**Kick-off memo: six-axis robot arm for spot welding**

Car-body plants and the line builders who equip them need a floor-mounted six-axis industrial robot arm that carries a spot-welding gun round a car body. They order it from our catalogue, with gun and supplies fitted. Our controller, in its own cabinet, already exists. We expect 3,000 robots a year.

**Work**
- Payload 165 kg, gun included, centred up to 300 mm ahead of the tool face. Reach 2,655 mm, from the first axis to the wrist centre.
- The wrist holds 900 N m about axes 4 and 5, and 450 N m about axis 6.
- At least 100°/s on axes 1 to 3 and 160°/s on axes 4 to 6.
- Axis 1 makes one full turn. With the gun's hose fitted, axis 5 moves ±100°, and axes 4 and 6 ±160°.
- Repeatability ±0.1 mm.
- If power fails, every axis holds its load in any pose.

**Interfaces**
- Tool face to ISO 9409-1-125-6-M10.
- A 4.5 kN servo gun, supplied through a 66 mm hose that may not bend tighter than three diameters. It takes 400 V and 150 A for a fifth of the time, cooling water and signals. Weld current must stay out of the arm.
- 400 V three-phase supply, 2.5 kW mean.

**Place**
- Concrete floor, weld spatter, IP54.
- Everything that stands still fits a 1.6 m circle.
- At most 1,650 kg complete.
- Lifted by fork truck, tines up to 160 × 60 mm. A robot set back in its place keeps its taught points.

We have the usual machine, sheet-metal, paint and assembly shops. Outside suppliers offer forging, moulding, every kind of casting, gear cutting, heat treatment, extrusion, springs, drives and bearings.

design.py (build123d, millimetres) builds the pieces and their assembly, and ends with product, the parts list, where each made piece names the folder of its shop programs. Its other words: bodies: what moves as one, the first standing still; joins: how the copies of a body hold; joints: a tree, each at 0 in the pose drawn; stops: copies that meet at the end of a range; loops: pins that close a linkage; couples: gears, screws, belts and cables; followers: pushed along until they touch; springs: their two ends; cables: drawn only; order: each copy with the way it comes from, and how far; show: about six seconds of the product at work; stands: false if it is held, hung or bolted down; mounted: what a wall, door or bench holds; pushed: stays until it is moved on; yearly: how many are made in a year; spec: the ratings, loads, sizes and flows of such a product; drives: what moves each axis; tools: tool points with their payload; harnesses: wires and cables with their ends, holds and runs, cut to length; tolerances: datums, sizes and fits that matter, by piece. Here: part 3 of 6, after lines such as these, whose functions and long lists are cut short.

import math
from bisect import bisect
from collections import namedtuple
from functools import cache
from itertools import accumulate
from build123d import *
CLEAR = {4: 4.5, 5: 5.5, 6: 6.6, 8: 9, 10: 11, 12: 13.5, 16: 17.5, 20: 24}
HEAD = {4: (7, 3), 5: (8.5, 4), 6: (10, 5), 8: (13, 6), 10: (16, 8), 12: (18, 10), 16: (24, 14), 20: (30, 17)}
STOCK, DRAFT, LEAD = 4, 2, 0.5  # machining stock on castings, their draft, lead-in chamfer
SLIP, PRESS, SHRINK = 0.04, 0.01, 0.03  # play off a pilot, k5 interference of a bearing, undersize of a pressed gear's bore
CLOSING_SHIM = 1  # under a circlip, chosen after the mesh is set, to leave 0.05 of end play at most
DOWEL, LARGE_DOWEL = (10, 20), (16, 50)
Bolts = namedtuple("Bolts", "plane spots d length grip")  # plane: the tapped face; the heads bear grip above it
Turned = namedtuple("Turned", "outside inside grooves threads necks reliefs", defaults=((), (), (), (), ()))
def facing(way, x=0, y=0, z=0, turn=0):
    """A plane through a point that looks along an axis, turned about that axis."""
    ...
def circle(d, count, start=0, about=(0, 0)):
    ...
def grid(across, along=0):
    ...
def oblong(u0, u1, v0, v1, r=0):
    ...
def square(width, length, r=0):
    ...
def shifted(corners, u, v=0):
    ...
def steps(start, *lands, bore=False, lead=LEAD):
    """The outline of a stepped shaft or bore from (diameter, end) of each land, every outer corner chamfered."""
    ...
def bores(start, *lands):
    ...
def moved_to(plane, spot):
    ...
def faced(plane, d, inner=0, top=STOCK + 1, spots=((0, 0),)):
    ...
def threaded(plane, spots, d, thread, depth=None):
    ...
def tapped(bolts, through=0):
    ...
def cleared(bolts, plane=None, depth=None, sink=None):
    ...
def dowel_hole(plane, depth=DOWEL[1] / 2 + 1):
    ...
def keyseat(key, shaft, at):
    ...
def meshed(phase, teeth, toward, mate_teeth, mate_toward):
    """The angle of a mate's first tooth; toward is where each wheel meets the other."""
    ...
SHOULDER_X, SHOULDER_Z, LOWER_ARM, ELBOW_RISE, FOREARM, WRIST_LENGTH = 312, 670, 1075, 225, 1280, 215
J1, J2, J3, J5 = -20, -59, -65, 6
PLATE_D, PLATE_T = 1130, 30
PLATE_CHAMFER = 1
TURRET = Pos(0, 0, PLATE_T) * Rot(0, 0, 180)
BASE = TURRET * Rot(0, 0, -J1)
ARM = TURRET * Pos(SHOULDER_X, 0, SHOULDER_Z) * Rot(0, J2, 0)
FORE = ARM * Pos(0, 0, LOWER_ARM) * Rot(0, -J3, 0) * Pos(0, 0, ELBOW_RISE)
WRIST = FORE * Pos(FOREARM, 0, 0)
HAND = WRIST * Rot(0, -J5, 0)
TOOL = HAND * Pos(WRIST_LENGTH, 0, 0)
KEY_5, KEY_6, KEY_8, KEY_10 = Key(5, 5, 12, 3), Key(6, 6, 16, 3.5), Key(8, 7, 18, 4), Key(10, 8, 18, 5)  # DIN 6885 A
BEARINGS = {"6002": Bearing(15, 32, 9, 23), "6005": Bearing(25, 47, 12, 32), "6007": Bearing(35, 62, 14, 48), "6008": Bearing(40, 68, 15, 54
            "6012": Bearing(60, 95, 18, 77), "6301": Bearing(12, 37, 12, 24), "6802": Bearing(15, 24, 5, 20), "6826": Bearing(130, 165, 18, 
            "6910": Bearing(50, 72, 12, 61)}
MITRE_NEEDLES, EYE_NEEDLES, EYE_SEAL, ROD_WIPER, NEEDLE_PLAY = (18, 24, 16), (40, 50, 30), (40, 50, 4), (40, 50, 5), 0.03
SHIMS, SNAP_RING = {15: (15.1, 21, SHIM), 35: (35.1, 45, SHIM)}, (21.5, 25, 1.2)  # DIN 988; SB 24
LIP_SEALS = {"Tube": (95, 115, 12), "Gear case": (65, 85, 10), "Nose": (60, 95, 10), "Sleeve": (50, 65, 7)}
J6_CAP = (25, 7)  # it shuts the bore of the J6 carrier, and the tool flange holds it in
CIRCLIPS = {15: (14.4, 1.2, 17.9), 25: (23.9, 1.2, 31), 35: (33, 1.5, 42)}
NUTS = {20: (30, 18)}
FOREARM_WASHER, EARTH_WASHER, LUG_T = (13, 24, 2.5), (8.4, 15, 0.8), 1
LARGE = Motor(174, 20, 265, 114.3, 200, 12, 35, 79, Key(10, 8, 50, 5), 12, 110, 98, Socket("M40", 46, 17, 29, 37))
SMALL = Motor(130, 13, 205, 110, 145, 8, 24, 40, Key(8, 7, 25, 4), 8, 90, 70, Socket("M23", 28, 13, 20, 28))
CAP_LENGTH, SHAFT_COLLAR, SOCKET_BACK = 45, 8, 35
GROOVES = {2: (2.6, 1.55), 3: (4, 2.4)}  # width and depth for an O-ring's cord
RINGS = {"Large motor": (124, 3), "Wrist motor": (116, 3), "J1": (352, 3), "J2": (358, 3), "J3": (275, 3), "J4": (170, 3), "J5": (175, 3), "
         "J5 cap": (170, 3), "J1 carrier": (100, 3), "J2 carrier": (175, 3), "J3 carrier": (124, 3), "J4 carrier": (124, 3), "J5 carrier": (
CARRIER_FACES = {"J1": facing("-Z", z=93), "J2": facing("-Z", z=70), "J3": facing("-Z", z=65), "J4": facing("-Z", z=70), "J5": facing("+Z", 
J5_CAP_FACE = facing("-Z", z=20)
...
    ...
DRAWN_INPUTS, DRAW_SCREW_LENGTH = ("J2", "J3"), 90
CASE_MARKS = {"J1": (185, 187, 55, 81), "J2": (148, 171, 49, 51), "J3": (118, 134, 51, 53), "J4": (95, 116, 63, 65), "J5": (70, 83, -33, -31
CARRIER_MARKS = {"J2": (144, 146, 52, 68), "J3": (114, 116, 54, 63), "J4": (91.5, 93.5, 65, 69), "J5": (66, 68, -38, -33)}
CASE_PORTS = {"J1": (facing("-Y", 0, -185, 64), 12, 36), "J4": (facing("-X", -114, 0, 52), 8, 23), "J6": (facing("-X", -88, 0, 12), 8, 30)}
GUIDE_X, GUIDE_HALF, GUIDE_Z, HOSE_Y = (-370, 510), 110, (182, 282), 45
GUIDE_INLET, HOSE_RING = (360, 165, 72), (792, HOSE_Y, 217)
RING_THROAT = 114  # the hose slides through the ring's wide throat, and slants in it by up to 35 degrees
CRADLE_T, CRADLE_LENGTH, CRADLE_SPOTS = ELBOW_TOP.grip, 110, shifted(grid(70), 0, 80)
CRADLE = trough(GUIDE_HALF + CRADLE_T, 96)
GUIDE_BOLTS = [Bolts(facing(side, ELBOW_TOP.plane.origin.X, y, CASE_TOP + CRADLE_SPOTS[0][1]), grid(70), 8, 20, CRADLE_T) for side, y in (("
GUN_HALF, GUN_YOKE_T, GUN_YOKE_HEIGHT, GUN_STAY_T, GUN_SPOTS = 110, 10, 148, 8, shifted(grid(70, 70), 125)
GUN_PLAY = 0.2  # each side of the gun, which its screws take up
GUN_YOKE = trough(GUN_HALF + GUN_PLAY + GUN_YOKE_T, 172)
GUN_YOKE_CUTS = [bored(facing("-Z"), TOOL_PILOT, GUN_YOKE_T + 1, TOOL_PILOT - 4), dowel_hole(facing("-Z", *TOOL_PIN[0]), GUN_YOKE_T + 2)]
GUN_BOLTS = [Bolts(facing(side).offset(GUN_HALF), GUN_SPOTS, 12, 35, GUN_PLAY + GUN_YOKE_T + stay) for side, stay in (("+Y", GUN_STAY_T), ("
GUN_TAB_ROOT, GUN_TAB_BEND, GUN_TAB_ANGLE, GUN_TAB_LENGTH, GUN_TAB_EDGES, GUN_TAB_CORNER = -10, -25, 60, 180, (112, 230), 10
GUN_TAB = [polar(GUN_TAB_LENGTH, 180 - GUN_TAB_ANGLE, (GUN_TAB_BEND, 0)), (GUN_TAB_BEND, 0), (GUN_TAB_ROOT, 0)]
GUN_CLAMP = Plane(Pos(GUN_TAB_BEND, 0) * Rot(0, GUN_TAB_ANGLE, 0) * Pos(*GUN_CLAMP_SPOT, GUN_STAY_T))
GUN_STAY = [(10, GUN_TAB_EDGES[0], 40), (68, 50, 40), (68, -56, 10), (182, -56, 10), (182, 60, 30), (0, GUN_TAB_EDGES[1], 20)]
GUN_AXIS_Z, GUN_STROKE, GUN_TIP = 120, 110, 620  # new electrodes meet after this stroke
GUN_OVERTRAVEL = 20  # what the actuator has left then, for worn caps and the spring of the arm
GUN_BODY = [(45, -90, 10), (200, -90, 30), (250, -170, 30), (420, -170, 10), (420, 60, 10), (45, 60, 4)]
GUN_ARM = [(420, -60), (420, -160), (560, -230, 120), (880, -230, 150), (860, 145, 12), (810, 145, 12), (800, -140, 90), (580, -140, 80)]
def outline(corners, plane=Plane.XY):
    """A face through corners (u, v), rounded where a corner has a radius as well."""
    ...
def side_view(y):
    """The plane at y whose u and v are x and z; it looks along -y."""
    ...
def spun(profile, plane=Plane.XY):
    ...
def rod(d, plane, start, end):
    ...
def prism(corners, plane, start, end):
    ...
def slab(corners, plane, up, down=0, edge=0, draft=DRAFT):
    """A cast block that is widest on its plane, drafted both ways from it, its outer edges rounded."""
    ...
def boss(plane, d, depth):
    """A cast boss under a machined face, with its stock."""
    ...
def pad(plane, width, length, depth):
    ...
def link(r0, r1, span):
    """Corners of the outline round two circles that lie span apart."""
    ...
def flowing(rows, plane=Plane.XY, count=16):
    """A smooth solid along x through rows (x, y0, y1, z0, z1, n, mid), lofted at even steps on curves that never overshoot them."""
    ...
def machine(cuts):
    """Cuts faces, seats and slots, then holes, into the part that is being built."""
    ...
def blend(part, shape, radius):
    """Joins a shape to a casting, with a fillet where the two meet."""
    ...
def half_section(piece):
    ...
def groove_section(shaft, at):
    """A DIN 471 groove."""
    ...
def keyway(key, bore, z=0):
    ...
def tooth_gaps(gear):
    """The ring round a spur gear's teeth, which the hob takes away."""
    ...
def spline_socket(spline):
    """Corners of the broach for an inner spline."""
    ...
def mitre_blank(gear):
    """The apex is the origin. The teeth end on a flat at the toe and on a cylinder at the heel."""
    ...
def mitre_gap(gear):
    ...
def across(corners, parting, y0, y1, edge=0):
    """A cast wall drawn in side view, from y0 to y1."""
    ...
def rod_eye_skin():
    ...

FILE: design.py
def make_rod_eye():
    with BuildPart() as eye:
        add(rod_eye_skin())
        machine(EYE_CUTS)
    return eye.part


ALONG_ARM = Plane((0, 0, 0), (0, 0, 1), (0, 1, 0))


@cache
def lower_arm_skin():
    shoulder, elbow = facing("+Y", turn=90), facing("+Y", z=LOWER_ARM, turn=-90)
    with BuildPart() as skin:
        add(flowing([(*row, ARM_PARTING) for row in ARM_ROWS], ALONG_ARM))
        add([spun(HUB, shoulder), spun(HEAD_OF_ARM, elbow)])
        add(across(CRANK_LUG, ARM_PARTING, CRANK_Y[0] + 4, CRANK_Y[1] + STOCK))
        add(boss(facing("-Y", -CRANK, CRANK_Y[0]), 66, 12))
        add([across(J2_LUG, ARM_PARTING, 228, ARM_PARTING + 10, 5), across(J2_FINGER, 240, J2_CASE_Y + 8, 240, 5),
             *(across(lug, ARM_PARTING, J3_CASE_Y + 10, ARM_PARTING + 10, 5) for lug in J3_LUGS)])
        add(across(J3_HORN, ARM_PARTING, ARM_PARTING - 16, ARM_PARTING + 34, 5))
        add([spun(HEAD_DISH, elbow), spun(HUB_HOLLOW, shoulder), spun(HEAD_HOLLOW, elbow)], mode=Mode.SUBTRACT)
        add([pad(plane, ARM_CLAMP.length + 4, ARM_CLAMP.width + 4, 28) for plane in ARM_CLAMPS])
        add([pad(SADDLE_AT, 176, 40, 26), boss(ARM_EARTH.plane, 24, 20), boss(ARM_BOSS, 30, 20)])
        add([boss(facing("-Y", x, CORE_HOLE_Y, z), 78, 22) for x, z in CORE_HOLES])
    return skin.part


@cache
def lower_arm_cores():
    rows = [(x, y0 + ARM_WALL, y1 - ARM_WALL, z0 + ARM_WALL, z1 - ARM_WALL, n, ARM_PARTING + 4) for x, y0, y1, z0, z1, n in ARM_ROWS[1:-1]]
    with BuildPart() as core:
        add(flowing([*rows, (1000, -126, 146, 256, 302, 4, ARM_PARTING + 4)], ALONG_ARM, 14))
        add([rod(d, facing("+Y", z=z), 150, 350) for d, z in ((330, 0), (296, LOWER_ARM))], mode=Mode.SUBTRACT)
        add([slab(square(CABLE_SLOT[0] + 3, CABLE_SLOT[1] + 3, 24), facing("+Y", x, 280, z), 100) for x, z in CABLE_SLOTS])
        add([Solid.make_cone(CORE_HOLE / 2 - 2, CORE_HOLE / 2 - 6, 100, facing("-Y", x, 250, z)) for x, z in CORE_HOLES])
    return [core.part, spun(HUB_DISH, facing("+Y", turn=90))]


def make_lower_arm():
    with BuildPart() as arm:
        add(lower_arm_skin())
        add(lower_arm_cores(), mode=Mode.SUBTRACT)
        machine(ARM_CUTS)
    return arm.part


@cache
def elbow_housing_skin():
    with BuildPart() as skin:
        add(across(ELBOW_WEB, ELBOW_PARTING, 84, 140, 10))
        add(spun(ELBOW_DRUM, facing("+Y", z=-ELBOW_RISE, turn=180)))
        case = prism(GEAR_CASE, facing("+X"), CASE_REAR - STOCK, CASE_FRONT - 14)
        add(case.fillet(16, case.edges().group_by(Axis.X)[-1]))
        add(prism(ELBOW_HAUNCH, facing("+X", CASE_REAR - STOCK), 0, HAUNCH_T))
        add(spun([(0, 232), (128, 232), (137, 240), (137, CASE_FRONT + STOCK), (0, CASE_FRONT + STOCK)], facing("+X")))
        add(boss(moved_to(J3_CASE, J3_STOP_BOLT.spots[0]), 72, J3_CASE_Y - ELBOW_PARTING))
        add([pad(ELBOW_TOP.plane, 94, 116, 12), pad(STAY_BOLTS.plane, 60, 36, 22), pad(CASE_CLAMP, ARM_CLAMP.length + 4, ARM_CLAMP.width + 4, 12)])
        add([boss(plane, 26, 12) for plane in CASE_PLUGS])
    return skin.part


def elbow_housing_cores():
    with BuildPart() as room:
        extrude(outline(CASE_ROOM, facing("+X", CASE_REAR + 20)), 82)
        add(rod(FOREARM_PILOT - 2 * STOCK, facing("+X"), 200, CASE_FRONT + 20))
        add(rod(72, PINION_PIN_AT, 0, 53))
        add([rod(SMALL.pilot - 2 * STOCK, plane, -30, 20) for plane in WRIST_MOTORS.values()])
    return [room.part, spun(ELBOW_ROOM, facing("+Y", z=-ELBOW_RISE))]


def make_elbow_housing():
    with BuildPart() as housing:
        add(elbow_housing_skin())
        add(elbow_housing_cores(), mode=Mode.SUBTRACT)
        machine(ELBOW_CUTS)
    return housing.part


@cache
def forearm_skin():
    with BuildPart() as skin:
        add(flowing([(x, -r, r, -r, r, n, 0) for x, r, n in FOREARM_ROWS], count=24))
        blend(skin, spun(FOREARM_ROOT, facing("+X")), 4)
        blend(skin, spun(FOREARM_NOSE, facing("+X")), 8)
        add([pad(bolts.plane, 30, 70, 18) for bolts in PAD_BOLTS])
        add([boss(plane, 26, 18) for plane in J4_PLUGS])
        add(slab(FOREARM_PANELS, Plane.XY, PANEL_HALF, PANEL_HALF, 3))
    return skin.part


def forearm_cores():
    return [spun(FOREARM_ROOM, facing("+X"))]


def make_forearm():
    with BuildPart() as forearm:
        add(forearm_skin())
        add(forearm_cores(), mode=Mode.SUBTRACT)
        machine([FOREARM_BACK, *FOREARM_CUTS])
    return forearm.part


@cache
def wrist_body_skin():
    with BuildPart() as skin:
        add(flowing([(x, -w, w, -h, h, n, 0) for x, w, h, n in NECK_ROWS], count=12))
        add(spun(WRIST_FLANGE, facing("+X")))
        blend(skin, spun(WRIST_BOX, facing("+Y")), 4)
        add(boss(NECK_PLUG, 46, 12))
    return skin.part


def wrist_body_cores():
    return [spun(NECK_ROOM, facing("+X", turn=90)) + spun(BOX_ROOM, facing("+Y"))]


def make_wrist_body():
    with BuildPart() as body:
        add(wrist_body_skin())
        add(wrist_body_cores(), mode=Mode.SUBTRACT)
        machine([WRIST_BACK, *WRIST_CUTS])
    return body.part


@cache
def bend_housing_skin():
    with BuildPart() as skin:
        extrude(outline(link(DISC_D / 2 - 2, 56, LAY_X), side_view(-CHEEK)), -RIGHT_FACE - CHEEK - 3)
        fillet(skin.edges().group_by(Axis.Y)[0], 12)
        add(rod(DISC_D, facing("-Y"), CHEEK, STOCK - RIGHT_FACE))
        add(spun(BARREL, facing("+X", turn=90)))
        add(spun([(0, -10), (34, -10, 20), (34, LEFT_CHEEK + 5), (0, LEFT_CHEEK + 5)], facing("+Y", LAY_X)))
        extrude(outline(link(*COVER_R, LAY_X), side_view(LEFT_FACE + STOCK)), LEFT_FACE + STOCK - LEFT_CHEEK)
        add([*(boss(plane, 26, 10) for plane in SPUR_PLUGS), pad(moved_to(J6_PLUG_PAD, (-10, 0)), 52, 70, 10)])
    return skin.part


def bend_housing_cores():
    with BuildPart() as room:
        add(spun(BARREL_ROOM, facing("+X", turn=90)))
        add(spun([(0, 0), (27, 0, 8), (27, 31), (21, 33), (21, 100), (0, 100)], facing("+Y", LAY_X)))
        extrude(outline(link(*(r - COVER_RIM for r in COVER_R), LAY_X), side_view(SLEEVE_Y + STOCK)), -50)
        add([rod(SLEEVE_D - 2 * STOCK, facing("+Y"), -CHEEK, 100), rod(J5_PILOT - 2 * STOCK, facing("-Y"), CHEEK - 2, 120)])
    return [room.part]


def make_bend_housing():
    with BuildPart() as housing:
        add(bend_housing_skin())
        add(bend_housing_cores(), mode=Mode.SUBTRACT)
        machine(HAND_CUTS)
    return housing.part


def make_j5_cap():
    with BuildPart() as cap:
        revolve(outline(J5_CAP, Plane.XZ), Axis.Z)
        machine(CAP_CUTS + CAP_PLUG_CUTS)
    return cap.part

# ---------------------------------------------------------------- gears, shafts and other turned pieces


def turned(sizes, cuts=(), spline=None):
    with BuildPart() as piece:
        revolve(half_section(sizes), Axis.Z)
        for groove in sizes.grooves:
            revolve(groove_section(*groove), Axis.Z, mode=Mode.SUBTRACT)
        for d, start, end in sizes.necks:
            revolve(outline(oblong(d / 2, d, start, end), Plane.XZ), Axis.Z, mode=Mode.SUBTRACT)
        for d, start, end in sizes.reliefs:
            add(rod(d, Plane.XY, start, end), mode=Mode.SUBTRACT)
        machine(cuts)
        if spline:
            extrude(tooth_gaps(spline), spline.end - spline.start, dir=(0, 0, 1), mode=Mode.SUBTRACT)
    return piece.part


def bore_of(blank):
    return round(2 * min(r for r, _ in blank.inside), 2)


def spur_gear(blank, teeth, key):
    with BuildPart() as gear:
        revolve(half_section(blank), Axis.Z)
        extrude(keyway(key, bore_of(blank)), blank.outside[-1][1], mode=Mode.SUBTRACT)
        extrude(tooth_gaps(teeth), teeth.end - teeth.start, dir=(0, 0, 1), mode=Mode.SUBTRACT)
    return gear.part


def mitre_gear(sizes):
    with BuildPart() as gear:
        revolve(half_section(mitre_blank(sizes)), Axis.Z)
        extrude(keyway(sizes.key, sizes.bore), sizes.end, mode=Mode.SUBTRACT)
        with PolarLocations(0, sizes.teeth, 180 / sizes.teeth):
            add(mitre_gap(sizes), mode=Mode.SUBTRACT)
    return gear.part


def make_j1_pinion():
    return spur_gear(J1_PINION_BLANK, J1_PINION, LARGE.key)


def make_centre_gear():
    return spur_gear(J1_GEAR_BLANK, J1_GEAR, KEY_10)


def make_j4_pinion():
    return spur_gear(PINION_BLANKS["J4"], PINIONS["J4"], SMALL.key)


def make_j5_pinion():
    return spur_gear(PINION_BLANKS["J5"], PINIONS["J5"], SMALL.key)


def make_j6_pinion():
    return spur_gear(PINION_BLANKS["J6"], PINIONS["J6"], SMALL.key)


def make_j4_gear():
    return spur_gear(GEAR_BLANKS["J4"], J45_GEAR, KEY_8)


def make_j5_gear():
    return spur_gear(GEAR_BLANKS["J5"], J45_GEAR, KEY_8)


def make_j6_gear():
    return spur_gear(GEAR_BLANKS["J6"], J6_GEAR, KEY_5)


def make_cross_gear():
    return spur_gear(SPUR_BLANKS[CROSS_GEAR], CROSS_GEAR, KEY_5)


def make_lay_gear():
    return spur_gear(SPUR_BLANKS[LAY_GEAR], LAY_GEAR, KEY_5)


def make_large_bevel_gear():
    return mitre_gear(MITRE_30)


def make_small_bevel_gear():
    return mitre_gear(MITRE_18)


def drive_tube_sizes(joint):
    seat, outside, bore, rear, shoulder, front = TUBES[joint]
    lands = [(outside, NOSE_BEARING_X), (seat + PRESS, front)] if joint == "J4" else [(outside, front)]
    grooves = [(seat, GEAR_X[joint] - CIRCLIPS[seat][1] - 0.1)] if joint == "J6" else []
    floor = front - SPLINE_DEPTHS[joint]
    return Turned(steps(rear, (seat + PRESS, shoulder), *lands), steps(rear, (bore, front), bore=True, lead=1.5), grooves,
                  reliefs=[(bore + 5 * SPLINES[joint].module, floor - CHIP_ROOM, floor)])


def drive_tube_cuts(joint):
    return [keyseat(TUBE_KEYS[joint], TUBES[joint][0], GEAR_KEYS[joint])]


def drive_tube(joint):
    with BuildPart() as tube:
        add(turned(drive_tube_sizes(joint), drive_tube_cuts(joint)))
        extrude(outline(spline_socket(SPLINES[joint]), Plane.XY.offset(TUBES[joint][-1])), -SPLINE_DEPTHS[joint], mode=Mode.SUBTRACT)
    return tube.part


def make_j4_drive_shaft():
    return drive_tube("J4")


def make_j5_drive_shaft():
    return drive_tube("J5")


def make_j6_drive_shaft():
    return drive_tube("J6")


def make_j5_wrist_shaft():
    return turned(J5_SHAFT, J5_SHAFT_CUTS, SPLINES["J5"])


def make_j6_wrist_shaft():
    return turned(J6_SHAFT, J6_SHAFT_CUTS, SPLINES["J6"])


def make_cross_shaft():
    return turned(CROSS_SHAFT, CROSS_SHAFT_CUTS)


def make_bearing_cartridge():
    return turned(CARTRIDGE, CARTRIDGE_CUTS)


def make_bearing_sleeve():
    return turned(SLEEVE, SLEEVE_CUTS)


def make_cable_tube():
    return turned(CABLE_TUBE, CABLE_TUBE_CUTS)


def make_tool_flange():
    return turned(FLANGE, [*FLANGE_CUTS, FLANGE_MARK])


def make_insulating_adapter():
    return turned(ADAPTER, ADAPTER_CUTS)


def make_balancer_rod():
    return turned(ROD)


def spring(name):
    wire, outside, _, _ = SPRINGS[name]
    return ring(outside - 2 * wire, outside, SPRING_FITTED)


def make_outer_spring():
    return spring("Outer")


def make_middle_spring():
    return spring("Middle")


def make_inner_spring():
    return spring("Inner")


def make_balancer_piston():
    return turned(PISTON)


def make_balancer_pin():
    return turned(PIN, PIN_CUTS)


def make_crank_pin():
    return turned(CRANK_PIN, CRANK_PIN_CUTS)


def make_swing_stop_pin():
    return turned(LATCH_PIN, [tapped(LATCH_BOLT)])


def make_pinion_pin():
    return turned(PINION_PIN)


def make_end_washer(d):
    return turned(END_WASHERS[d])


def make_pivot_bush():
    return turned(BUSH)


def make_guide_bush():
    return turned(GUIDE_BUSH, GUIDE_BUSH_CUTS)


# ---------------------------------------------------------------- plate, sheet and tube


def bend_radius(t):
    return t if t < 8 else 2 * t


def folded(path, t, plane):
    """The section of a sheet bent along a path, which is its right-hand face."""
    points, r = [Vector(p) for p in path], bend_radius(t)
    ways = [(b - a).normalized() for a, b in zip(points, points[1:])]
    right, left = [], []
    for k, p in enumerate(points):
        near = ways[max(k - 1, 0):k + 1]
        mean = (near[0] + near[-1]) / (1 + near[0].dot(near[-1]))
        q = p + Vector(-mean.Y, mean.X) * t
        radii = (0, 0) if len(near) == 1 else (r + t, r) if near[0].cross(near[1]).Z > 0 else (r, r + t)
        right.append((p.X, p.Y, radii[0]))
        left.append((q.X, q.Y, radii[1]))
    return outline(right + left[::-1], plane)


def pierce(holes, plane=Plane.XY, reach=40):
    """Cuts round holes, given as (diameter, spots), through the sheet that is being built."""
    add([rod(d, moved_to(plane, spot), -reach, reach) for d, spots in holes for spot in spots], mode=Mode.SUBTRACT)


def flat(corners, t, holes):
    with BuildPart() as plate:
        extrude(outline(corners), t)
        pierce(holes)
    return plate.part


def make_floor_plate():
    with BuildPart() as plate:
        Cylinder(PLATE_D / 2, PLATE_T, align=(Align.CENTER, Align.CENTER, Align.MAX))
        chamfer(plate.edges().sort_by(Axis.Z)[-1], PLATE_CHAMFER)
        machine(PLATE_CUTS)
    return plate.part


def make_fork_strap():
    return flat(STRAP, STRAP_T, [(CLEAR[12], STRAP_HOLES)])


def make_fork_pocket():
    width, height, wall, length = FORK_TUBE
    with BuildPart() as pocket:
        with BuildSketch(Plane.YZ):
            RectangleRounded(width, height, 2 * wall)
            RectangleRounded(width - 2 * wall, height - 2 * wall, wall, mode=Mode.SUBTRACT)
        extrude(amount=length / 2, both=True)
    return pocket.part


def make_swing_stop():
    return flat(LATCH, LATCH_T, [(LATCH_BORE, [(0, 0)])])


def make_wrist_cover():
    return flat(link(*COVER_R, LAY_X), COVER_T, [(CLEAR[5], COVER_BOLTS.spots)])


def make_cover_gasket():
    with BuildPart() as gasket:
        extrude(outline(link(*COVER_R, LAY_X)), GASKET_T)
        extrude(outline(link(*(r - COVER_RIM for r in COVER_R), LAY_X)), GASKET_T, mode=Mode.SUBTRACT)
        pierce([(CLEAR[5], COVER_BOLTS.spots)])
    return gasket.part


def make_bearing_retainer():
    with BuildPart() as retainer:
        add(ring(*RETAINER, RETAINER_BOLTS.grip))
        pierce([(CLEAR[4], RETAINER_BOLTS.spots)])
    return retainer.part


def make_harness_shelf():
    return flat(SHELF, SHELF_BOLTS.grip, [(CLEAR[12], SHELF_BOLTS.spots), (ARM_CLAMP.screw, SHELF_TAPS)])


def make_hose_saddle():
    return flat(square(*SADDLE[:2], 10), SADDLE[2], [(CLEAR[8], SADDLE_BOLTS.spots), (HOSE_CLAMP.screw, SADDLE_TAPS)])


def make_gun_stay():
    near, far = GUN_TAB_EDGES
    with BuildPart() as stay:
        extrude(outline([*GUN_STAY, (GUN_TAB_ROOT, far), (GUN_TAB_ROOT, near)]), GUN_STAY_T)
        extrude(folded(GUN_TAB, GUN_STAY_T, side_view(far)), far - near)
        fillet(stay.edges().filter_by(Axis(GUN_CLAMP.origin, GUN_CLAMP.z_dir)).group_by(Axis.Z)[-1], GUN_TAB_CORNER)
        pierce([(CLEAR[12], GUN_SPOTS)])
        pierce([(HOSE_CLAMP.screw, grid(0, HOSE_CLAMP.pitch))], GUN_CLAMP)
    return stay.part


def make_connector_panel():
    with BuildPart() as panel:
        extrude(outline(PANEL_OUTLINE), PANEL_T)
        extrude([outline(window) for window in PANEL_WINDOWS], PANEL_T, mode=Mode.SUBTRACT)
        pierce([(CLEAR[5], PANEL_BOLTS.spots), *PANEL_TAPS])
    return panel.part


def make_panel_gasket():
    with BuildPart() as gasket:
        extrude(outline(PANEL_OUTLINE), PANEL_GASKET_T)
        extrude(outline(square(*BOX_MOUTH, 3)), PANEL_GASKET_T, mode=Mode.SUBTRACT)
        pierce([(CLEAR[5], PANEL_BOLTS.spots)])
    return gasket.part


def make_connector_box():
    # The seams and reliefs at its corners and its seat on the base are shut with seam sealer
    x, y, depth = BOX[0] / 2, BOX[1] / 2, BOX[2]
    walls = [oblong(x - BOX_T, x, -y, y), oblong(BOX_T + BOX_SEAM - x, x - BOX_T - BOX_SEAM, y - BOX_T, y)]
    lips = [oblong(BOX_MOUTH[0] / 2, BOX_RIM[0] / 2, -BOX_RIM[1] / 2, BOX_RIM[1] / 2), oblong(BOX_SEAM - BOX_MOUTH[0] / 2, BOX_MOUTH[0] / 2 - BOX_SEAM, BOX_MOUTH[1] / 2, BOX_RIM[1] / 2)]
    with BuildPart() as box:
        extrude(folded(BOX_HATS[0], BOX_T, Plane.XZ), y - 2 * BOX_T, both=True)
        extrude(folded(BOX_HATS[1], BOX_T, Plane.YZ), x - 2 * BOX_T, both=True)
        for side in (facing("+Z"), facing("+Z", turn=180)):
            add([*(prism(wall, side, BOX_RELIEF, depth - BOX_RELIEF) for wall in walls), *(prism(lip, side, depth - BOX_T, depth) for lip in lips)])
        extrude(outline(BOX_WINDOW), BOX_T, mode=Mode.SUBTRACT)
        pierce([(CLEAR[8], BOX_HOLES), (EARTH_BAR_BOLTS.d, EARTH_BAR_TAPS)])
        pierce([(PANEL_BOLTS.d, PANEL_BOLTS.spots)], Plane.XY.offset(depth), 5)
        add([rod(BOX_NUT[0], seat, -BOX_T, 0) for seat in BOX_NUTS], mode=Mode.SUBTRACT)
    return box.part


def make_harness_tongue():
    with BuildPart() as tongue:
        extrude(folded(TONGUE, TONGUE_T, Plane.XZ), TONGUE_WIDTH / 2, both=True)
        pierce([(MAIN_CLAMP.screw, TONGUE_TAPS)])
        pierce([(CLEAR[8], [(u, TONGUE_DROP) for u, _ in TONGUE_BOLTS.spots])], Plane.YZ, 2 * TONGUE_T)
    return tongue.part


def make_harness_mast():
    with BuildPart() as mast:
        extrude(folded(MAST_FOOT, MAST_T, Plane.YZ), MAST_HALF, both=True)
        extrude(outline(MAST, side_view(MAST_Y + MAST_T)), MAST_T)
        pierce([(CLEAR[12], MAST_BOLTS.spots)])
        for seat in MAST_CLAMPS:
            pierce([(MAIN_CLAMP.screw, grid(0, MAIN_CLAMP.pitch))], seat, 10)
    return mast.part


def make_harness_stay():
    with BuildPart() as stay:
        extrude(folded(STAY_FOOT, STAY_T, Plane.YZ.offset(STAY[0][0])), STAY[1][0] - STAY[0][0])
        extrude(outline(STAY, side_view(STAY_T)), STAY_T)
        pierce([(CLEAR[8], STAY_HOLES)])
        pierce([(ARM_CLAMP.screw, STAY_TAPS)], Plane.XZ)
    return stay.part


def make_guide_cradle():
    with BuildPart() as cradle:
        extrude(folded(CRADLE, CRADLE_T, Plane.YZ), CRADLE_LENGTH / 2, both=True)
        pierce([(CLEAR[10], ELBOW_TOP.spots)])
        pierce([(CLEAR[8], CRADLE_SPOTS)], Plane.XZ, 2 * GUIDE_HALF)
    return cradle.part


def make_gun_bracket():
    with BuildPart() as bracket:
        extrude(folded(GUN_YOKE, GUN_YOKE_T, Plane.XZ), GUN_YOKE_HEIGHT / 2, both=True)
        pierce([(CLEAR[12], TOOL_BOLTS.spots)])
        machine(GUN_YOKE_CUTS)
        pierce([(CLEAR[12], [(v, u - ADAPTER_T) for u, v in GUN_SPOTS])], Plane.YZ, 2 * GUN_HALF)
    return bracket.part


# ---------------------------------------------------------------- standard parts and bought units


def ring(bore, outside, width):
    return spun(oblong(bore / 2, outside / 2, 0, width))


def dowel(d, length):
    return turned(Turned(steps(0, (d, length), lead=d / 10)))


def hexagon(across_flats):
    return circle(across_flats / math.cos(math.radians(30)), 6)


@cache
def make_cap_screw(d, length):
    head, key = HEAD[d]
    with BuildPart() as screw:
        revolve(outline([(0, -length), (d / 2 - 0.6, -length), (d / 2, 0.6 - length), (d / 2, 0), (head / 2, 0), (head / 2, 0.9 * d), (head / 2 - 0.09 * d, d), (0, d)], Plane.XZ), Axis.Z)
        extrude(outline(hexagon(key), Plane.XY.offset(0.45 * d)), d, mode=Mode.SUBTRACT)
    return screw.part


def make_nut(d):
    flats, height = NUTS[d]
    with BuildPart() as nut:
        extrude(outline(hexagon(flats)), height)
        revolve(outline([(d / 2, 0), (flats / 2, 0), (0.585 * flats, d / 10), (0.585 * flats, height - d / 10), (flats / 2, height), (d / 2, height)], Plane.XZ), Axis.Z, mode=Mode.INTERSECT)
    return nut.part


def make_stop_buffer(buffer):
    end = buffer.seat + buffer.length
    return turned(Turned(steps(0, (buffer.core - SLIP, buffer.seat + 1), (buffer.d, end), lead=1), bores(0, (CLEAR[16], end))))


def make_needle_bearing(bore, outside, width):
    return turned(Turned(steps(0, (outside, width), lead=0.3), bores(0, (bore + NEEDLE_PLAY, width))))


def make_snap_ring():
    bore, groove, thick = SNAP_RING
    with BuildPart() as clip:
        revolve(outline(oblong(bore / 2, groove / 2, 0, thick), Plane.XZ), Axis.Z, 325)
    return clip.part


def make_grease_plug(d, head=5):
    with BuildPart() as plug:
        revolve(half_section(Turned(steps(-d, (d, 0), (2 * d, head)))), Axis.Z)
        extrude(outline(hexagon(d / 2), Plane.XY.offset(-2)), 10, mode=Mode.SUBTRACT)
    return plug.part


def make_box_nut():
    shank, length, depth = BOX_NUT
    return spun([(0, 2 - depth), (6, 2 - depth), (6, 2), (11, 2, 1), (11, 0), (shank / 2, 0), (shank / 2, -length, 2), (0, -length)])


def make_sealing_cap():
    r, width = J6_CAP[0] / 2, J6_CAP[1]
    return spun([(0, 0), (r, 0), (r, -width, 0.5), (r - 1.5, -width), (r - 1.5, -1.5), (0, -1.5)])


def make_grease_nipple():
    with BuildPart() as nipple:
        revolve(half_section(Turned(steps(-8, (8, 0), (5, 7), (6.5, 10)))), Axis.Z)
        extrude(outline(hexagon(9)), 3)
    return nipple.part


def make_insulating_bush():
    bore, outside, collar, thickness = INSULATOR
    return turned(Turned(steps(0.5 - GUN_YOKE_T, (outside, 0), (collar, thickness), lead=0.3), [(bore / 2, 0.5 - GUN_YOKE_T), (bore / 2, thickness)]))


def make_core_plug():
    return spun([(0, 3), (36, 3, 2), (36, 0), (CORE_HOLE / 2 + 0.04, 0), (CORE_HOLE / 2 + 0.04, -9), (CORE_HOLE / 2 - 2, -9), (CORE_HOLE / 2 - 2, 1), (0, 1)])


def ball_track(sizes, gap):
    """The line between a bearing's rings. The row of balls is drawn as a bead on the inner ring, in the outer ring's groove"""
    r, middle, half = sizes.split / 2 + gap, sizes.width / 2, sizes.width / 6
    return [(r, 0), (r, middle - half), (r + half, middle), (r, middle + half), (r, sizes.width)]


@cache
def make_inner_ring(name):
    sizes = BEARINGS[name]
    return turned(Turned(ball_track(sizes, 0), [(sizes.bore / 2, 0), (sizes.bore / 2, sizes.width)]))


@cache
def make_outer_ring(name):
    sizes = BEARINGS[name]
    return turned(Turned(steps(0, (sizes.outside, sizes.width), lead=0.3), ball_track(sizes, 0.3)))


def make_circlip(shaft):
    groove, thick, outside = CIRCLIPS[shaft]
    with BuildPart() as clip:
        revolve(outline(oblong(groove / 2, outside / 2, 0, thick), Plane.XZ), Axis.Z, 335)
    return clip.part


@cache
def make_key(key):
    """It lies along z, its floor on x = 0."""
    return prism(square(key.width, key.length, key.width / 2), Plane.YZ, 0, key.height)


def key_place(key, shaft, at):
    return Pos(shaft / 2 - key.depth, 0, at)


@cache
def make_o_ring(name):
    bore, cord = RINGS[name]
    return Pos(0, 0, GROOVES[cord][1] / 2) * Solid.make_torus((bore + cord) / 2, cord / 2)


def ring_groove(name, face=Plane.XY):
    """Half section of an O-ring's groove in a face that looks into the metal."""
    bore, cord = RINGS[name]
    width, depth = GROOVES[cord]
    return face * outline(oblong(bore / 2, bore / 2 + width, 0, depth), Plane.XZ)


def octagon(across_flats):
    return [(*p, 6) for p in circle(across_flats / math.cos(math.radians(22.5)), 8, 22.5)]


@cache
def make_motor(motor):
    """Flange, stator housing and brake; the flange face is z = 0 and the shaft points down."""
    with BuildPart() as case:
        extrude(outline(square(motor.square, motor.square, 1.3 * motor.screw)), motor.flange)
        extrude(outline(octagon(motor.square - 4)), motor.length - 2 * SOCKET_BACK)
        extrude(outline(octagon(motor.square), Plane.XY.offset(motor.length - 2 * SOCKET_BACK)), 2 * SOCKET_BACK)
        chamfer(case.edges().group_by(Axis.Z)[-1], 3)
        revolve(half_section(Turned(steps(-5, (motor.pilot - SLIP, 1)))), Axis.Z)
        add([rod(motor.shaft + 10.1, Plane.XY, -5, motor.length - 10), rod(motor.rotor + 2, Plane.XY, 28, motor.length - 58)], mode=Mode.SUBTRACT)
        revolve(ring_groove("Large motor" if motor is LARGE else "Wrist motor"), Axis.Z, mode=Mode.SUBTRACT)
        pierce([(CLEAR[motor.screw], motor_bolts(Plane.XY, motor).spots)])
    return case.part


@cache
def make_rotor(motor):
    with BuildPart() as rotor:
        revolve(half_section(Turned(steps(-motor.reach, (motor.shaft, -SHAFT_COLLAR), (motor.shaft + 10, 30), (motor.rotor, motor.length - 60), (motor.shaft + 10, motor.length - 10.2)))), Axis.Z)
        add(key_place(motor.key, motor.shaft, 3 + motor.key.length / 2 - motor.reach) * make_key(motor.key))
        add(rod(motor.tap, Plane.XY, -motor.reach, 2.5 * motor.tap - motor.reach), mode=Mode.SUBTRACT)
    return rotor.part


@cache
def make_encoder(motor):
    with BuildPart() as cap:
        revolve(outline([(0, 0), (motor.cap / 2, 0), (motor.cap / 2 - 2, CAP_LENGTH, 8), (0, CAP_LENGTH)], Plane.XZ), Axis.Z)
        mouth = facing("+X", motor.cap / 2 + 10, 0, CAP_LENGTH / 2)
        add(rod(20, mouth, -20, 0))
        add(mouth.offset(-10) * ring(9, 15.5, 10), mode=Mode.SUBTRACT)
    return cap.part


def make_power_socket(sizes):
    """An angled M23 or M40 receptacle that swivels on the motor's side."""
    with BuildPart() as socket:
        extrude(outline(square(sizes.plug + 6, sizes.plug + 6, 4)), sizes.rise + sizes.plug / 2 + 4)
        mouth = facing("+X", sizes.reach, 0, sizes.rise)
        add(rod(sizes.plug + 4, mouth, -20, 0))
        add(mouth.offset(-sizes.depth) * ring(sizes.plug - 8, sizes.plug + 0.5, sizes.depth), mode=Mode.SUBTRACT)
    return socket.part


def scribe(mark):
    add(prism(oblong(*mark), Plane.YZ, -0.5, 0.5), mode=Mode.SUBTRACT)


def make_reducer_case(joint):
    sizes, bolts = REDUCERS[joint].case, REDUCERS[joint].case_bolts
    with BuildPart() as case:
        revolve(half_section(sizes), Axis.Z)
        revolve(ring_groove(joint), Axis.Z, mode=Mode.SUBTRACT)
        pierce([(CLEAR[bolts.d], bolts.spots)], reach=bolts.grip)
        pierce([(HEAD[bolts.d][0] + 1.5, bolts.spots)], Plane.XY.offset(bolts.grip + 10), 10)
        scribe(CASE_MARKS[joint])
        if joint in CASE_PORTS:
            face, d, depth = CASE_PORTS[joint]
            machine([faced(face, 2 * d + 2), threaded(face, [(0, 0)], d, d + 2, depth)])
        if joint == "J5":
            pierce([(HEAD[10][0] + 2, J5_CARRIER_BOLTS.spots)], facing("+Z", z=37, turn=-J5), 3)
            revolve(ring_groove("J5 cap", J5_CAP_FACE), Axis.Z, mode=Mode.SUBTRACT)
    return case.part

def make_reducer_carrier(joint):
    unit = REDUCERS[joint]
    with BuildPart() as carrier:
        revolve(half_section(unit.carrier), Axis.Z)
        if joint in CARRIER_FACES:
            revolve(ring_groove(f"{joint} carrier", CARRIER_FACES[joint]), Axis.Z, mode=Mode.SUBTRACT)
        for d, spots, start, end in unit.taps:
            pierce([(d, spots)], Plane.XY.offset((start + end) / 2), abs(end - start) / 2)
        if joint in CARRIER_MARKS:
            scribe(CARRIER_MARKS[joint])
        if joint in CARRIER_DOWELS:
            machine([dowel_hole(CARRIER_DOWELS[joint])])
        if joint == "J5":
            pierce([(CLEAR[10], J5_CARRIER_BOLTS.spots)])
            pierce([(HEAD[10][0] + 1, J5_CARRIER_BOLTS.spots)], Plane.XY.offset(35), 10)
    return carrier.part


def draw_bolt(joint):
    """From the far face of an input gear into the end of its motor's shaft."""
    (_, foot), *_, (_, top) = REDUCERS[joint].input.outside
    shaft_end = foot + LARGE.reach - SHAFT_COLLAR
    return Bolts(Plane.XY.offset(shaft_end), [(0, 0)], LARGE.tap, DRAW_SCREW_LENGTH, top - shaft_end)


def make_reducer_input(joint):
    unit = REDUCERS[joint]
    with BuildPart() as shaft:
        add(turned(unit.input, spline=SPLINES["J4"] if joint == "J4" else None))
        if joint == "J1":
            add(key_place(*unit.key) * make_key(unit.key[0]))
        elif unit.key:
            machine([keyseat(*unit.key)])
        elif joint in DRAWN_INPUTS:
            add(rod(LARGE.shaft, Plane.XY.offset(unit.input.outside[0][1]), 0, 74), mode=Mode.SUBTRACT)
            extrude(keyway(LARGE.key, LARGE.shaft, unit.input.outside[0][1]), 74, mode=Mode.SUBTRACT)
            machine([cleared(draw_bolt(joint))])
        if joint == "J6":
            add(rod(5, Plane.XY.offset(unit.input.outside[0][1]), 0, 13), mode=Mode.SUBTRACT)
    return shaft.part


@cache
def make_clamp_half(clamp):
    """One of the two like halves of a block clamp, with its rubber liner; the bundle runs along x."""
    with BuildPart() as block:
        extrude(outline(square(clamp.length, clamp.width, 3)), clamp.height / 2)
        pierce([(clamp.bore, [(0, clamp.height / 2)])], Plane.YZ)
        pierce([(CLEAR[clamp.screw], grid(0, clamp.pitch))], reach=clamp.height)
    return block.part


def make_tube_cover():
    """It is zipped up round the bundles, and its cuffs are tied to them; the flange's two halves are drawn as one"""
    height = GAITER_TOP - TUBE_COVER_BOLTS.plane.origin.Z
    cuffs = [(0, MAST_BOLTS.plane.origin.Y + seat.offset(MAIN_CLAMP.height / 2).origin.Y) for seat in MAST_CLAMPS[:2]]
    with BuildPart() as cover:
        extrude(outline(square(*TUBE_COVER[:2], 45)), TUBE_COVER[2])
        chamfer(cover.edges().group_by(Axis.Z)[-1], 2)
        add(rod(GAITER_D, Plane.XY, 0, height))
        add([rod(TUBE_SEAL[0] + 8, Plane.XY, 0, 6), rod(GAITER_D - 4, Plane.XY, 0, height - 2)], mode=Mode.SUBTRACT)
        pierce([(MAIN_CLAMP.bore + 3, cuffs)], Plane.XY.offset(height), 3)
        pierce([(CLEAR[5], TUBE_COVER_BOLTS.spots)])
    return cover.part


def make_water_inlet():
    with BuildPart() as inlet:
        extrude(outline(square(*WATER_FLANGE, 8)), WATER_BOLTS.grip)
        with Locations(*WATER_WAYS):
            add(turned(Turned(steps(-WATER_SHANK, (20, 1), (24, 22), (18, 30), (15, 34), (18, 44)))))
        pierce([(CLEAR[8], WATER_BOLTS.spots), (10, WATER_WAYS)], reach=50)
        for spot in WATER_WAYS:  # the guide of each coupling's valve
            extrude(outline(shifted(square(1.5, 12), *spot), Plane.XY.offset(-WATER_SHANK)), 4)
    return inlet.part


def earth_way(k):
    return EARTH_PITCH * (k - (EARTH_WAYS - 1) / 2)


def make_earth_bar():
    width, length, height = EARTH_BAR
    with BuildPart() as bar:
        extrude(outline(square(width, length)), height)
        for k in range(EARTH_WAYS):
            add(rod(7, facing("+Z", 0, earth_way(k), height), 0, 4))
            add(rod(6.5, facing("+X", width / 2, earth_way(k), height / 2), -12, 0), mode=Mode.SUBTRACT)
        pierce([(CLEAR[EARTH_BAR_BOLTS.d], EARTH_BAR_BOLTS.spots)])
    return bar.part


def make_inlet(size):
    rows = size.hole // 10
    with BuildPart() as housing:
        extrude(outline(square(INLET_WIDTH, size.length, 4)), INLET_BOLTS.grip)
        extrude(outline(square(INLET_WIDTH, size.hole + 7, 5)), INLET_HEIGHT)
        extrude(outline(square(INLET_HOLE, size.hole, 3), Plane.XY.offset(12)), INLET_HEIGHT, mode=Mode.SUBTRACT)
        extrude(outline(square(INLET_HOLE - 1, size.hole - 1, 3)), -INLET_BACK)
        pierce([(CLEAR[4], grid(INLET_PITCH, size.pitch))])
        pierce([(4, [(u, 10 * k - 5 * (rows - 1)) for u in (-10, 0, 10) for k in range(rows)])], Plane.XY.offset(12), 6)
    return housing.part


def make_battery_box():
    with BuildPart() as box:
        extrude(outline(square(BATTERY_BOX[0] + 26, BATTERY_BOX[1] + 10, 6)), BATTERY_BOLTS.grip)
        extrude(outline(square(BATTERY_BOX[0] - 1, BATTERY_BOX[1] - 1, 8)), -CELL[1])
        add([rod(CELL[0] + 1.4, facing("+Z", *spot, BATTERY_BOLTS.grip), -CELL[1], 0) for spot in CELLS], mode=Mode.SUBTRACT)
        add(rod(4, Plane.XY, -8, 5), mode=Mode.SUBTRACT)
        pierce([(CLEAR[4], BATTERY_HOLES)])
    return box.part


def make_battery_lid():
    return flat(square(*BATTERY_BOX, 8), BATTERY_LID_BOLT.grip, [(CLEAR[4], [(0, 0)])])


def make_dress_inlet():
    """Its shank lies between two collars in a hose clamp whose middle is z = 0."""
    half = HOSE_CLAMP.length / 2
    with BuildPart() as inlet:
        revolve(half_section(Turned(steps(-half - 5, (76, -half), (HOSE_CLAMP.bore, half), (84, half + 60), lead=2))), Axis.Z)
        pierce([(18, circle(50, 6)), (18, [(0, 0)])], Plane.XY.offset(half + 60), 25)
    return inlet.part


def make_hose_guide():
    with BuildPart() as guide:
        rear, front = GUIDE_X
        extrude(outline([(rear, -GUIDE_HALF, 100), (front, -GUIDE_HALF), (front, GUIDE_HALF), (rear, GUIDE_HALF, 100)], Plane.XY.offset(GUIDE_Z[0])), GUIDE_Z[1] - GUIDE_Z[0])
        fillet([e for level in (0, -1) for e in guide.edges().group_by(Axis.Z)[level] if e.center().X < front - 1], 26)
        extrude(outline(oblong(-GUIDE_HALF - 5, GUIDE_HALF + 5, GUIDE_Z[0] - 5, GUIDE_Z[1] + 5, 31), facing("+X", front - 30)), 30)
        extrude([outline(oblong(x, x + 170, -70, 70, 12), Plane.XY.offset(GUIDE_Z[1] - 4)) for x in (-180, 40, 260)], 4, mode=Mode.SUBTRACT)
        add(spun([(0, -12), (8, -12), (8, 8), (17, 8, 3), (17, 22, 5), (0, 22)], facing("+Z", rear + 30, 0, GUIDE_Z[1])))  # the knob of its cover
        add(rod(HOSE_D + 6, facing("+X", front, HOSE_Y, sum(GUIDE_Z) / 2), -60, 0), mode=Mode.SUBTRACT)
        for bolts in GUIDE_BOLTS:
            pierce([(bolts.d, bolts.spots)], bolts.plane, 16)
    return guide.part


def make_guide_inlet():
    x, y, z = GUIDE_INLET
    bend = GUIDE_Z[0] - z
    with BuildPart() as elbow:
        with BuildSketch(facing("+Y", x, y, z)):
            Circle(HOSE_D / 2 + 4)
        revolve(axis=Axis((x, y, z + bend), (-1, 0, 0)), revolution_arc=90)
        add(spun([(0, 0), (54, 0, 6), (54, 38, 8), (HOSE_D / 2 + 2, 38), (HOSE_D / 2 + 2, 10), (0, 10)], facing("+Y", x, y, z)))
    return elbow.part


def make_hose_ring():
    foot, (x, y, z), throat = PAD_BOLTS[2], HOSE_RING, RING_THROAT / 2
    with BuildPart() as stand:
        extrude(outline(oblong(-16, 30, -35, 35, 6), foot.plane), foot.grip)
        root, top = foot.plane.origin + Vector(19, 0, 5), Vector(x, y - 17, z - 60)
        add(rod(14, Plane(root, z_dir=top - root), 0, (top - root).length))
        add(spun(oblong(throat, 68, -18, 18, 5), facing("+X", x, y, z)))
        add(spun(oblong(14, 32, -14, 14, 6), facing("+X", x, y, z + throat + 34)))
        add(prism(oblong(x, x + 62, z + throat + 1, z + 72, 5), side_view(y + 10), 0, 20))
        add(prism(oblong(x + 36, x + 64, z + throat, z + 108, 8), side_view(y + 14), 0, 28))
        pierce([(CLEAR[foot.d], foot.spots)], foot.plane, foot.grip)
    return stand.part


def make_gun_body():
    with BuildPart() as body:
        extrude(outline(GUN_BODY, side_view(GUN_HALF)), 2 * GUN_HALF)
        extrude([outline(oblong(245, 385, -95, 25, 20), side_view(y)) for y in (GUN_HALF, 25 - GUN_HALF)], 25, mode=Mode.SUBTRACT)
        for bolts in GUN_BOLTS:
            pierce([(bolts.d, bolts.spots)], bolts.plane, 26)
    return body.part


def gun_block(sizes):
    x0, x1, z0, z1, half = sizes
    with BuildPart() as block:
        extrude(outline(oblong(x0, x1, -half, half, 10), Plane.XY.offset(z0)), z1 - z0)
        chamfer(block.edges().group_by(Axis.Z)[-1], 4)
    return block.part


def make_gun_actuator():
    axis = facing("+X", z=GUN_AXIS_Z)
    with BuildPart() as actuator:
        extrude(outline(square(110, 120, 14), axis.offset(240)), 230)
        add(rod(70, axis, 470, 520))
        extrude(outline(oblong(-45, 45, 40, 150, 30), axis.offset(430)), 40)
        add(rod(84, facing("+X", z=GUN_AXIS_Z + 104), 250, 430))
        add([rod(40.1, axis, 400, 520), rod(51, axis, 330, 350 + GUN_STROKE + GUN_OVERTRAVEL)], mode=Mode.SUBTRACT)
    return actuator.part


def make_gun_ram():
    return spun([(0, 330), (25, 330), (25, 350), (20, 350), (20, 540), (12, 550), (12, GUN_TIP - 26), (8, GUN_TIP - 22), (8, GUN_TIP, 5), (0, GUN_TIP)], facing("+X", z=GUN_AXIS_Z))


def make_gun_arm():
    tip = GUN_TIP + GUN_STROKE
    with BuildPart() as arm:
        extrude(outline(GUN_ARM, side_view(22)), 44)
        add(spun([(0, tip), (8, tip, 5), (8, tip + 22), (12, tip + 26), (12, tip + 90), (0, tip + 90)], facing("+X", z=GUN_AXIS_Z)))
    return arm.part


# ---------------------------------------------------------------- places

FLIP = Rot(180, 0, 0)


def on(frame, plane, z=0, turn=0):
    return frame * plane.location * Pos(0, 0, z) * Rot(0, 0, turn)


def at(place, x=0, y=0, z=0):
    return [round(v, 3) for v in (place * Pos(x, y, z)).position]


def way(place, x=0, y=0, z=0):
    return [round(v, 6) for v in ((place * Pos(x, y, z)).position - place.position).normalized()]


def bearing_of(place, point):
    """The angle about a place's z at which a point lies."""
    seen = (place.inverse() * Pos(*point)).position
    return math.degrees(math.atan2(seen.Y, seen.X))


def in_mesh(place, teeth, mate, mate_teeth):
    """Turns a gear's place until its teeth stand in the gaps of its mate."""
    return place * Rot(0, 0, meshed(0, mate_teeth, bearing_of(mate, at(place, z=10)), teeth, bearing_of(place, at(mate, z=10))))


ALONG_FORE, BACK_FROM_WRIST = on(FORE, facing("+X")), on(WRIST, facing("-X"))
CENTRE_GEAR = TURRET * Pos(0, 0, J1_GEAR_Z)
INPUT_GEAR = {j: ALONG_FORE * Pos(0, 0, x) for j, x in GEAR_X.items()}
PINION_AT = {"J1": in_mesh(on(TURRET, J1_MOTOR, -SHAFT_COLLAR) * FLIP, J1_PINION.teeth, CENTRE_GEAR, J1_GEAR.teeth),
             **{j: in_mesh(on(FORE, plane, -SHAFT_COLLAR) * FLIP, PINION.teeth, INPUT_GEAR[j], INPUT_GEARS[j].teeth) for j, plane in WRIST_MOTORS.items()}}
J5_BEVEL = in_mesh(on(WRIST, facing("-Y")), MITRE_30.teeth, BACK_FROM_WRIST, MITRE_30.teeth)
CROSS = in_mesh(on(HAND, facing("+Y")), MITRE_18.teeth, BACK_FROM_WRIST, MITRE_18.teeth)
LAY = in_mesh(on(HAND, facing("+Y", LAY_X)), LAY_GEAR.teeth, CROSS, CROSS_GEAR.teeth)
J6_BEVEL = in_mesh(on(HAND, facing("+X", LAY_X)), MITRE_18.teeth, LAY, MITRE_18.teeth)
SLEEVE_AT = [on(HAND, facing("+Y", x)) for x in (0, LAY_X)]

CASE_AT = {"J1": on(TURRET, J1_CASE_BOLTS.plane), "J2": on(TURRET, J2_CASE), "J3": on(FORE, J3_CASE), "J4": on(FORE, J4_CASE_BOLTS.plane),
           "J5": on(HAND, J5_CASE_BOLTS.plane), "J6": on(HAND, J6_CASE_BOLTS.plane)}
CARRIER_AT = {**CASE_AT, "J1": on(BASE, J1_CASE_BOLTS.plane), "J2": on(ARM, facing("+Y", y=J2_CASE_Y)), "J3": on(ARM, facing("+Y", 0, J3_CASE_Y, LOWER_ARM)),
              "J5": on(WRIST, J5_CASE_BOLTS.plane)}
INPUT_AT = {**CASE_AT, "J5": J5_BEVEL * Pos(0, 0, -RIGHT_FACE), "J6": J6_BEVEL * Pos(0, 0, BARREL_FRONT - LAY_X)}

# size, place, and the angles of the power socket round the motor, of its mouth, and of the encoder's socket
MOTORS = {"J1": (LARGE, on(TURRET, J1_MOTOR), 180, 180, 150), "J2": (LARGE, on(TURRET, J2_MOTOR), 90, 90, 160), "J3": (LARGE, on(FORE, J3_MOTOR), 0, 90, 70),
          "J4": (SMALL, on(FORE, WRIST_MOTORS["J4"]), -90, -90, 215), "J5": (SMALL, on(FORE, WRIST_MOTORS["J5"]), 180, 0, 180),
          "J6": (SMALL, on(FORE, WRIST_MOTORS["J6"]), 180, 15, 180)}
ROTOR_AT = {j: PINION_AT[j] * Pos(0, 0, -SHAFT_COLLAR) * FLIP if j in PINION_AT else m[1] for j, m in MOTORS.items()}
SOCKET_AT = {j: place * Rot(0, 0, side) * Pos(size.square / 2, 0, size.length - SOCKET_BACK) * Rot(0, 90, 0) * Rot(0, 0, swivel) for j, (size, place, side, swivel, _) in MOTORS.items()}
ENCODER_AT = {j: place * Pos(0, 0, size.length) * Rot(0, 0, turn) for j, (size, place, _, _, turn) in MOTORS.items()}
LARGE_JOINTS, WRIST_JOINTS = ("J1", "J2", "J3"), ("J4", "J5", "J6")

ALONG_CAN = on(CAN, facing("+X"))
EYE = on(CAN, facing("+Y", BALANCER_LENGTH))
BOX_AT, PANEL_AT, TOOL_FACE = on(BASE, PANEL_BOLTS.plane, -BOX[2]), on(BASE, PANEL), on(TOOL, facing("+X"))
STRAPS = [BASE * Pos(0, 0, FORK_Z + STRAP_T / 2) * turn * Pos(0, 0, -STRAP_T / 2) for turn in (Rot(0, 0, 0), Rot(0, 180, 0), Rot(0, 0, 180), Rot(180, 0, 0))]
POCKETS = [BASE * Pos(u * FORK_AT[0], v * FORK_AT[1], FORK_Z + STRAP_T + FORK_TUBE[1] / 2) for u, v in ((1, 1), (-1, 1), (-1, -1), (1, -1))]
MAST_AT = on(TURRET, MAST_BOLTS.plane)
MAIN_CLAMP_AT = [*((BASE * Pos(*TONGUE_AT) * Pos(*spot), "base") for spot in TONGUE_CLAMPS), *((on(MAST_AT, seat), "turret") for seat in MAST_CLAMPS)]
ARM_CLAMP_AT = [(on(TURRET, SHELF_BOLTS.plane) * SHELF_CLAMP.location, "turret"), *((on(ARM, plane), "lower arm") for plane in ARM_CLAMPS),
                (on(FORE, STAY_AT) * STAY_CLAMP.location, "forearm"), (on(FORE, CASE_CLAMP), "forearm")]
GUN_STAY_AT = on(TOOL, GUN_BOLTS[0].plane, GUN_PLAY + GUN_YOKE_T)
HOSE_CLAMP_AT = [(on(TURRET, BRACKET_CLAMP), "turret"), (on(ARM, SADDLE_AT, SADDLE[2], 90 + SADDLE_LEAN), "lower arm"), (on(GUN_STAY_AT, GUN_CLAMP), "flange")]
DRESS_INLET = on(HOSE_CLAMP_AT[0][0], facing("-X", z=HOSE_CLAMP.height / 2))
CLAMPS = {"Main clamp": (MAIN_CLAMP, MAIN_CLAMP_AT), "Arm clamp": (ARM_CLAMP, ARM_CLAMP_AT), "Hose clamp": (HOSE_CLAMP, HOSE_CLAMP_AT)}
CLAMP_HALVES = {name: [(half, body) for place, body in places for half in (place, place * Pos(0, 0, clamp.height) * FLIP)] for name, (clamp, places) in CLAMPS.items()}
CAP_AT = CASE_AT["J5"] * Pos(J5_CAP_FACE.origin)
GREASE_PLUGS = [(on(frame, plane), body) for frame, planes, body in ((TURRET, J1_PLUGS + J2_PLUGS, "turret"), (FORE, J3_PLUGS + CASE_PLUGS + J4_PLUGS, "forearm"),
                                                                    (WRIST, [NECK_PLUG], "wrist"), (CAP_AT, [CAP_PLUG], "hand"), (HAND, SPUR_PLUGS + J6_PLUGS, "hand")) for plane in planes]
GREASE_PLUGS.append((on(CASE_AT["J1"], CASE_PORTS["J1"][0]), "turret"))
PLUGS = {"Grease plug": GREASE_PLUGS, "Hub plug": [(on(ARM, plane), "lower arm") for plane in HUB_PLUGS],
         "Small plug": [(on(CASE_AT[j], CASE_PORTS[j][0]), body) for j, body in (("J4", "forearm"), ("J6", "hand"))]}
# place, and the copy that it is pressed into
SEAL_AT = {"Tube": (TURRET * Pos(0, 0, SEAL_Z + STOCK - TUBE_SEAL[2] - 1), "Turret-1"), "Gear case": (on(FORE, CASE_SEAL_SEAT, -LIP_SEALS["Gear case"][2] - 2), "Forearm-1"),
           "Nose": (on(FORE, NOSE_SEAT, -LIP_SEALS["Nose"][2]), "Forearm-1"), "Sleeve": (on(WRIST, facing("+Y", y=BOX_LEFT), -LIP_SEALS["Sleeve"][2]), "Wrist body-1")}
DOWEL_AT = [(on(frame, plane, -DOWEL[1] / 2), seat)
            for frame, plane, seat in ((FORE, FOREARM_DOWEL, "Forearm-1"), *((CARRIER_AT[j], plane, f"{j} reducer carrier-1") for j, plane in CARRIER_DOWELS.items()))]
LARGE_BEVELS = [(BACK_FROM_WRIST, "J5 shaft"), (J5_BEVEL, "J5 input")]
SMALL_BEVELS = [(BACK_FROM_WRIST, "J6 shaft"), (CROSS, "cross shaft"), (LAY, "lay shaft"), (J6_BEVEL, "J6 input")]
SHIM_AT = {gear.bore: [(place * Pos(0, 0, gear.end), body) for place, body in places] for gear, places in ((MITRE_30, LARGE_BEVELS), (MITRE_18, SMALL_BEVELS))}
CLOSING_SHIM_AT = [(J5_BEVEL * Pos(0, 0, MITRE_30.floor) * FLIP, "J5 input"), (BACK_FROM_WRIST * Pos(0, 0, J5_CLIP_Z - CLOSING_SHIM), "J5 shaft")]
# Each earth lug has a screw of its own and lies on a serrated washer, on a spot that is masked from the coat
EARTHS = {"panel earth": (BASE, EARTH_BOLT, "base"), "base earth": (BASE, FRAME_EARTH, "base"), "arm earth": (ARM, ARM_EARTH, "lower arm")}
EARTH_AT = [(on(frame, moved_to(bolt.plane, bolt.spots[0]), bolt.grip - LUG_T - EARTH_WASHER[2]), body) for frame, bolt, body in EARTHS.values()]

# place, and the copies that carry the inner and the outer ring
BEARING_AT = {"6826": [(TURRET * Pos(0, 0, J1_BEARING_Z), "Centre gear-1", "Turret-1")],
              "6012": [(place, "J4 drive shaft-1", "Forearm-1") for place in (INPUT_GEAR["J4"] * Pos(0, 0, 38), ALONG_FORE * Pos(0, 0, NOSE_BEARING_X))],
              "6008": [(INPUT_GEAR["J4"], "J5 drive shaft-1", "J4 gear-1")],
              "6301": [(PINION_AT["J4"] * Pos(0, 0, PINION_BEARING_Z), "Pinion pin-1", "J4 pinion-1")],
              "6005": [(INPUT_GEAR["J5"], "J6 drive shaft-1", "J5 gear-1")],
              "6007": [(BACK_FROM_WRIST * Pos(0, 0, z), "J5 wrist shaft-1", "Bearing cartridge-1") for z in (52, 236)],
              "6802": [(BACK_FROM_WRIST * Pos(0, 0, J6_CLIP_Z - BEARINGS["6802"].width), "J6 wrist shaft-1", "J5 wrist shaft-1")],
              "6910": [(SLEEVE_AT[0] * Pos(0, 0, SUPPORT_Y), "Bearing sleeve-1", "Wrist body-1")],
              "6002": [(place * Pos(0, 0, z), f"Cross shaft-{k}", f"Bearing sleeve-{k}") for k, place in enumerate(SLEEVE_AT, 1) for z in (32, 74)]}
# place and shaft of each key
KEY_AT = {KEY_8: [(ALONG_FORE * key_place(KEY_8, TUBES[j][0], GEAR_KEYS[j]), f"{j} drive shaft-1") for j in ("J4", "J5")],
          KEY_6: [(BACK_FROM_WRIST * key_place(*J5_SHAFT_KEY), "J5 wrist shaft-1"), (INPUT_AT["J5"] * key_place(*REDUCERS["J5"].key), "J5 reducer input-1")],
          KEY_5: [(ALONG_FORE * key_place(KEY_5, TUBES["J6"][0], GEAR_KEYS["J6"]), "J6 drive shaft-1"),
                  (BACK_FROM_WRIST * key_place(*J6_SHAFT_KEY), "J6 wrist shaft-1"),
                  *((place * key_place(KEY_5, 15, z), f"Cross shaft-{k}") for k, place in enumerate((CROSS, LAY), 1) for z in CROSS_SHAFT_KEYS),
                  (INPUT_AT["J6"] * key_place(*REDUCERS["J6"].key), "J6 reducer input-1")]}
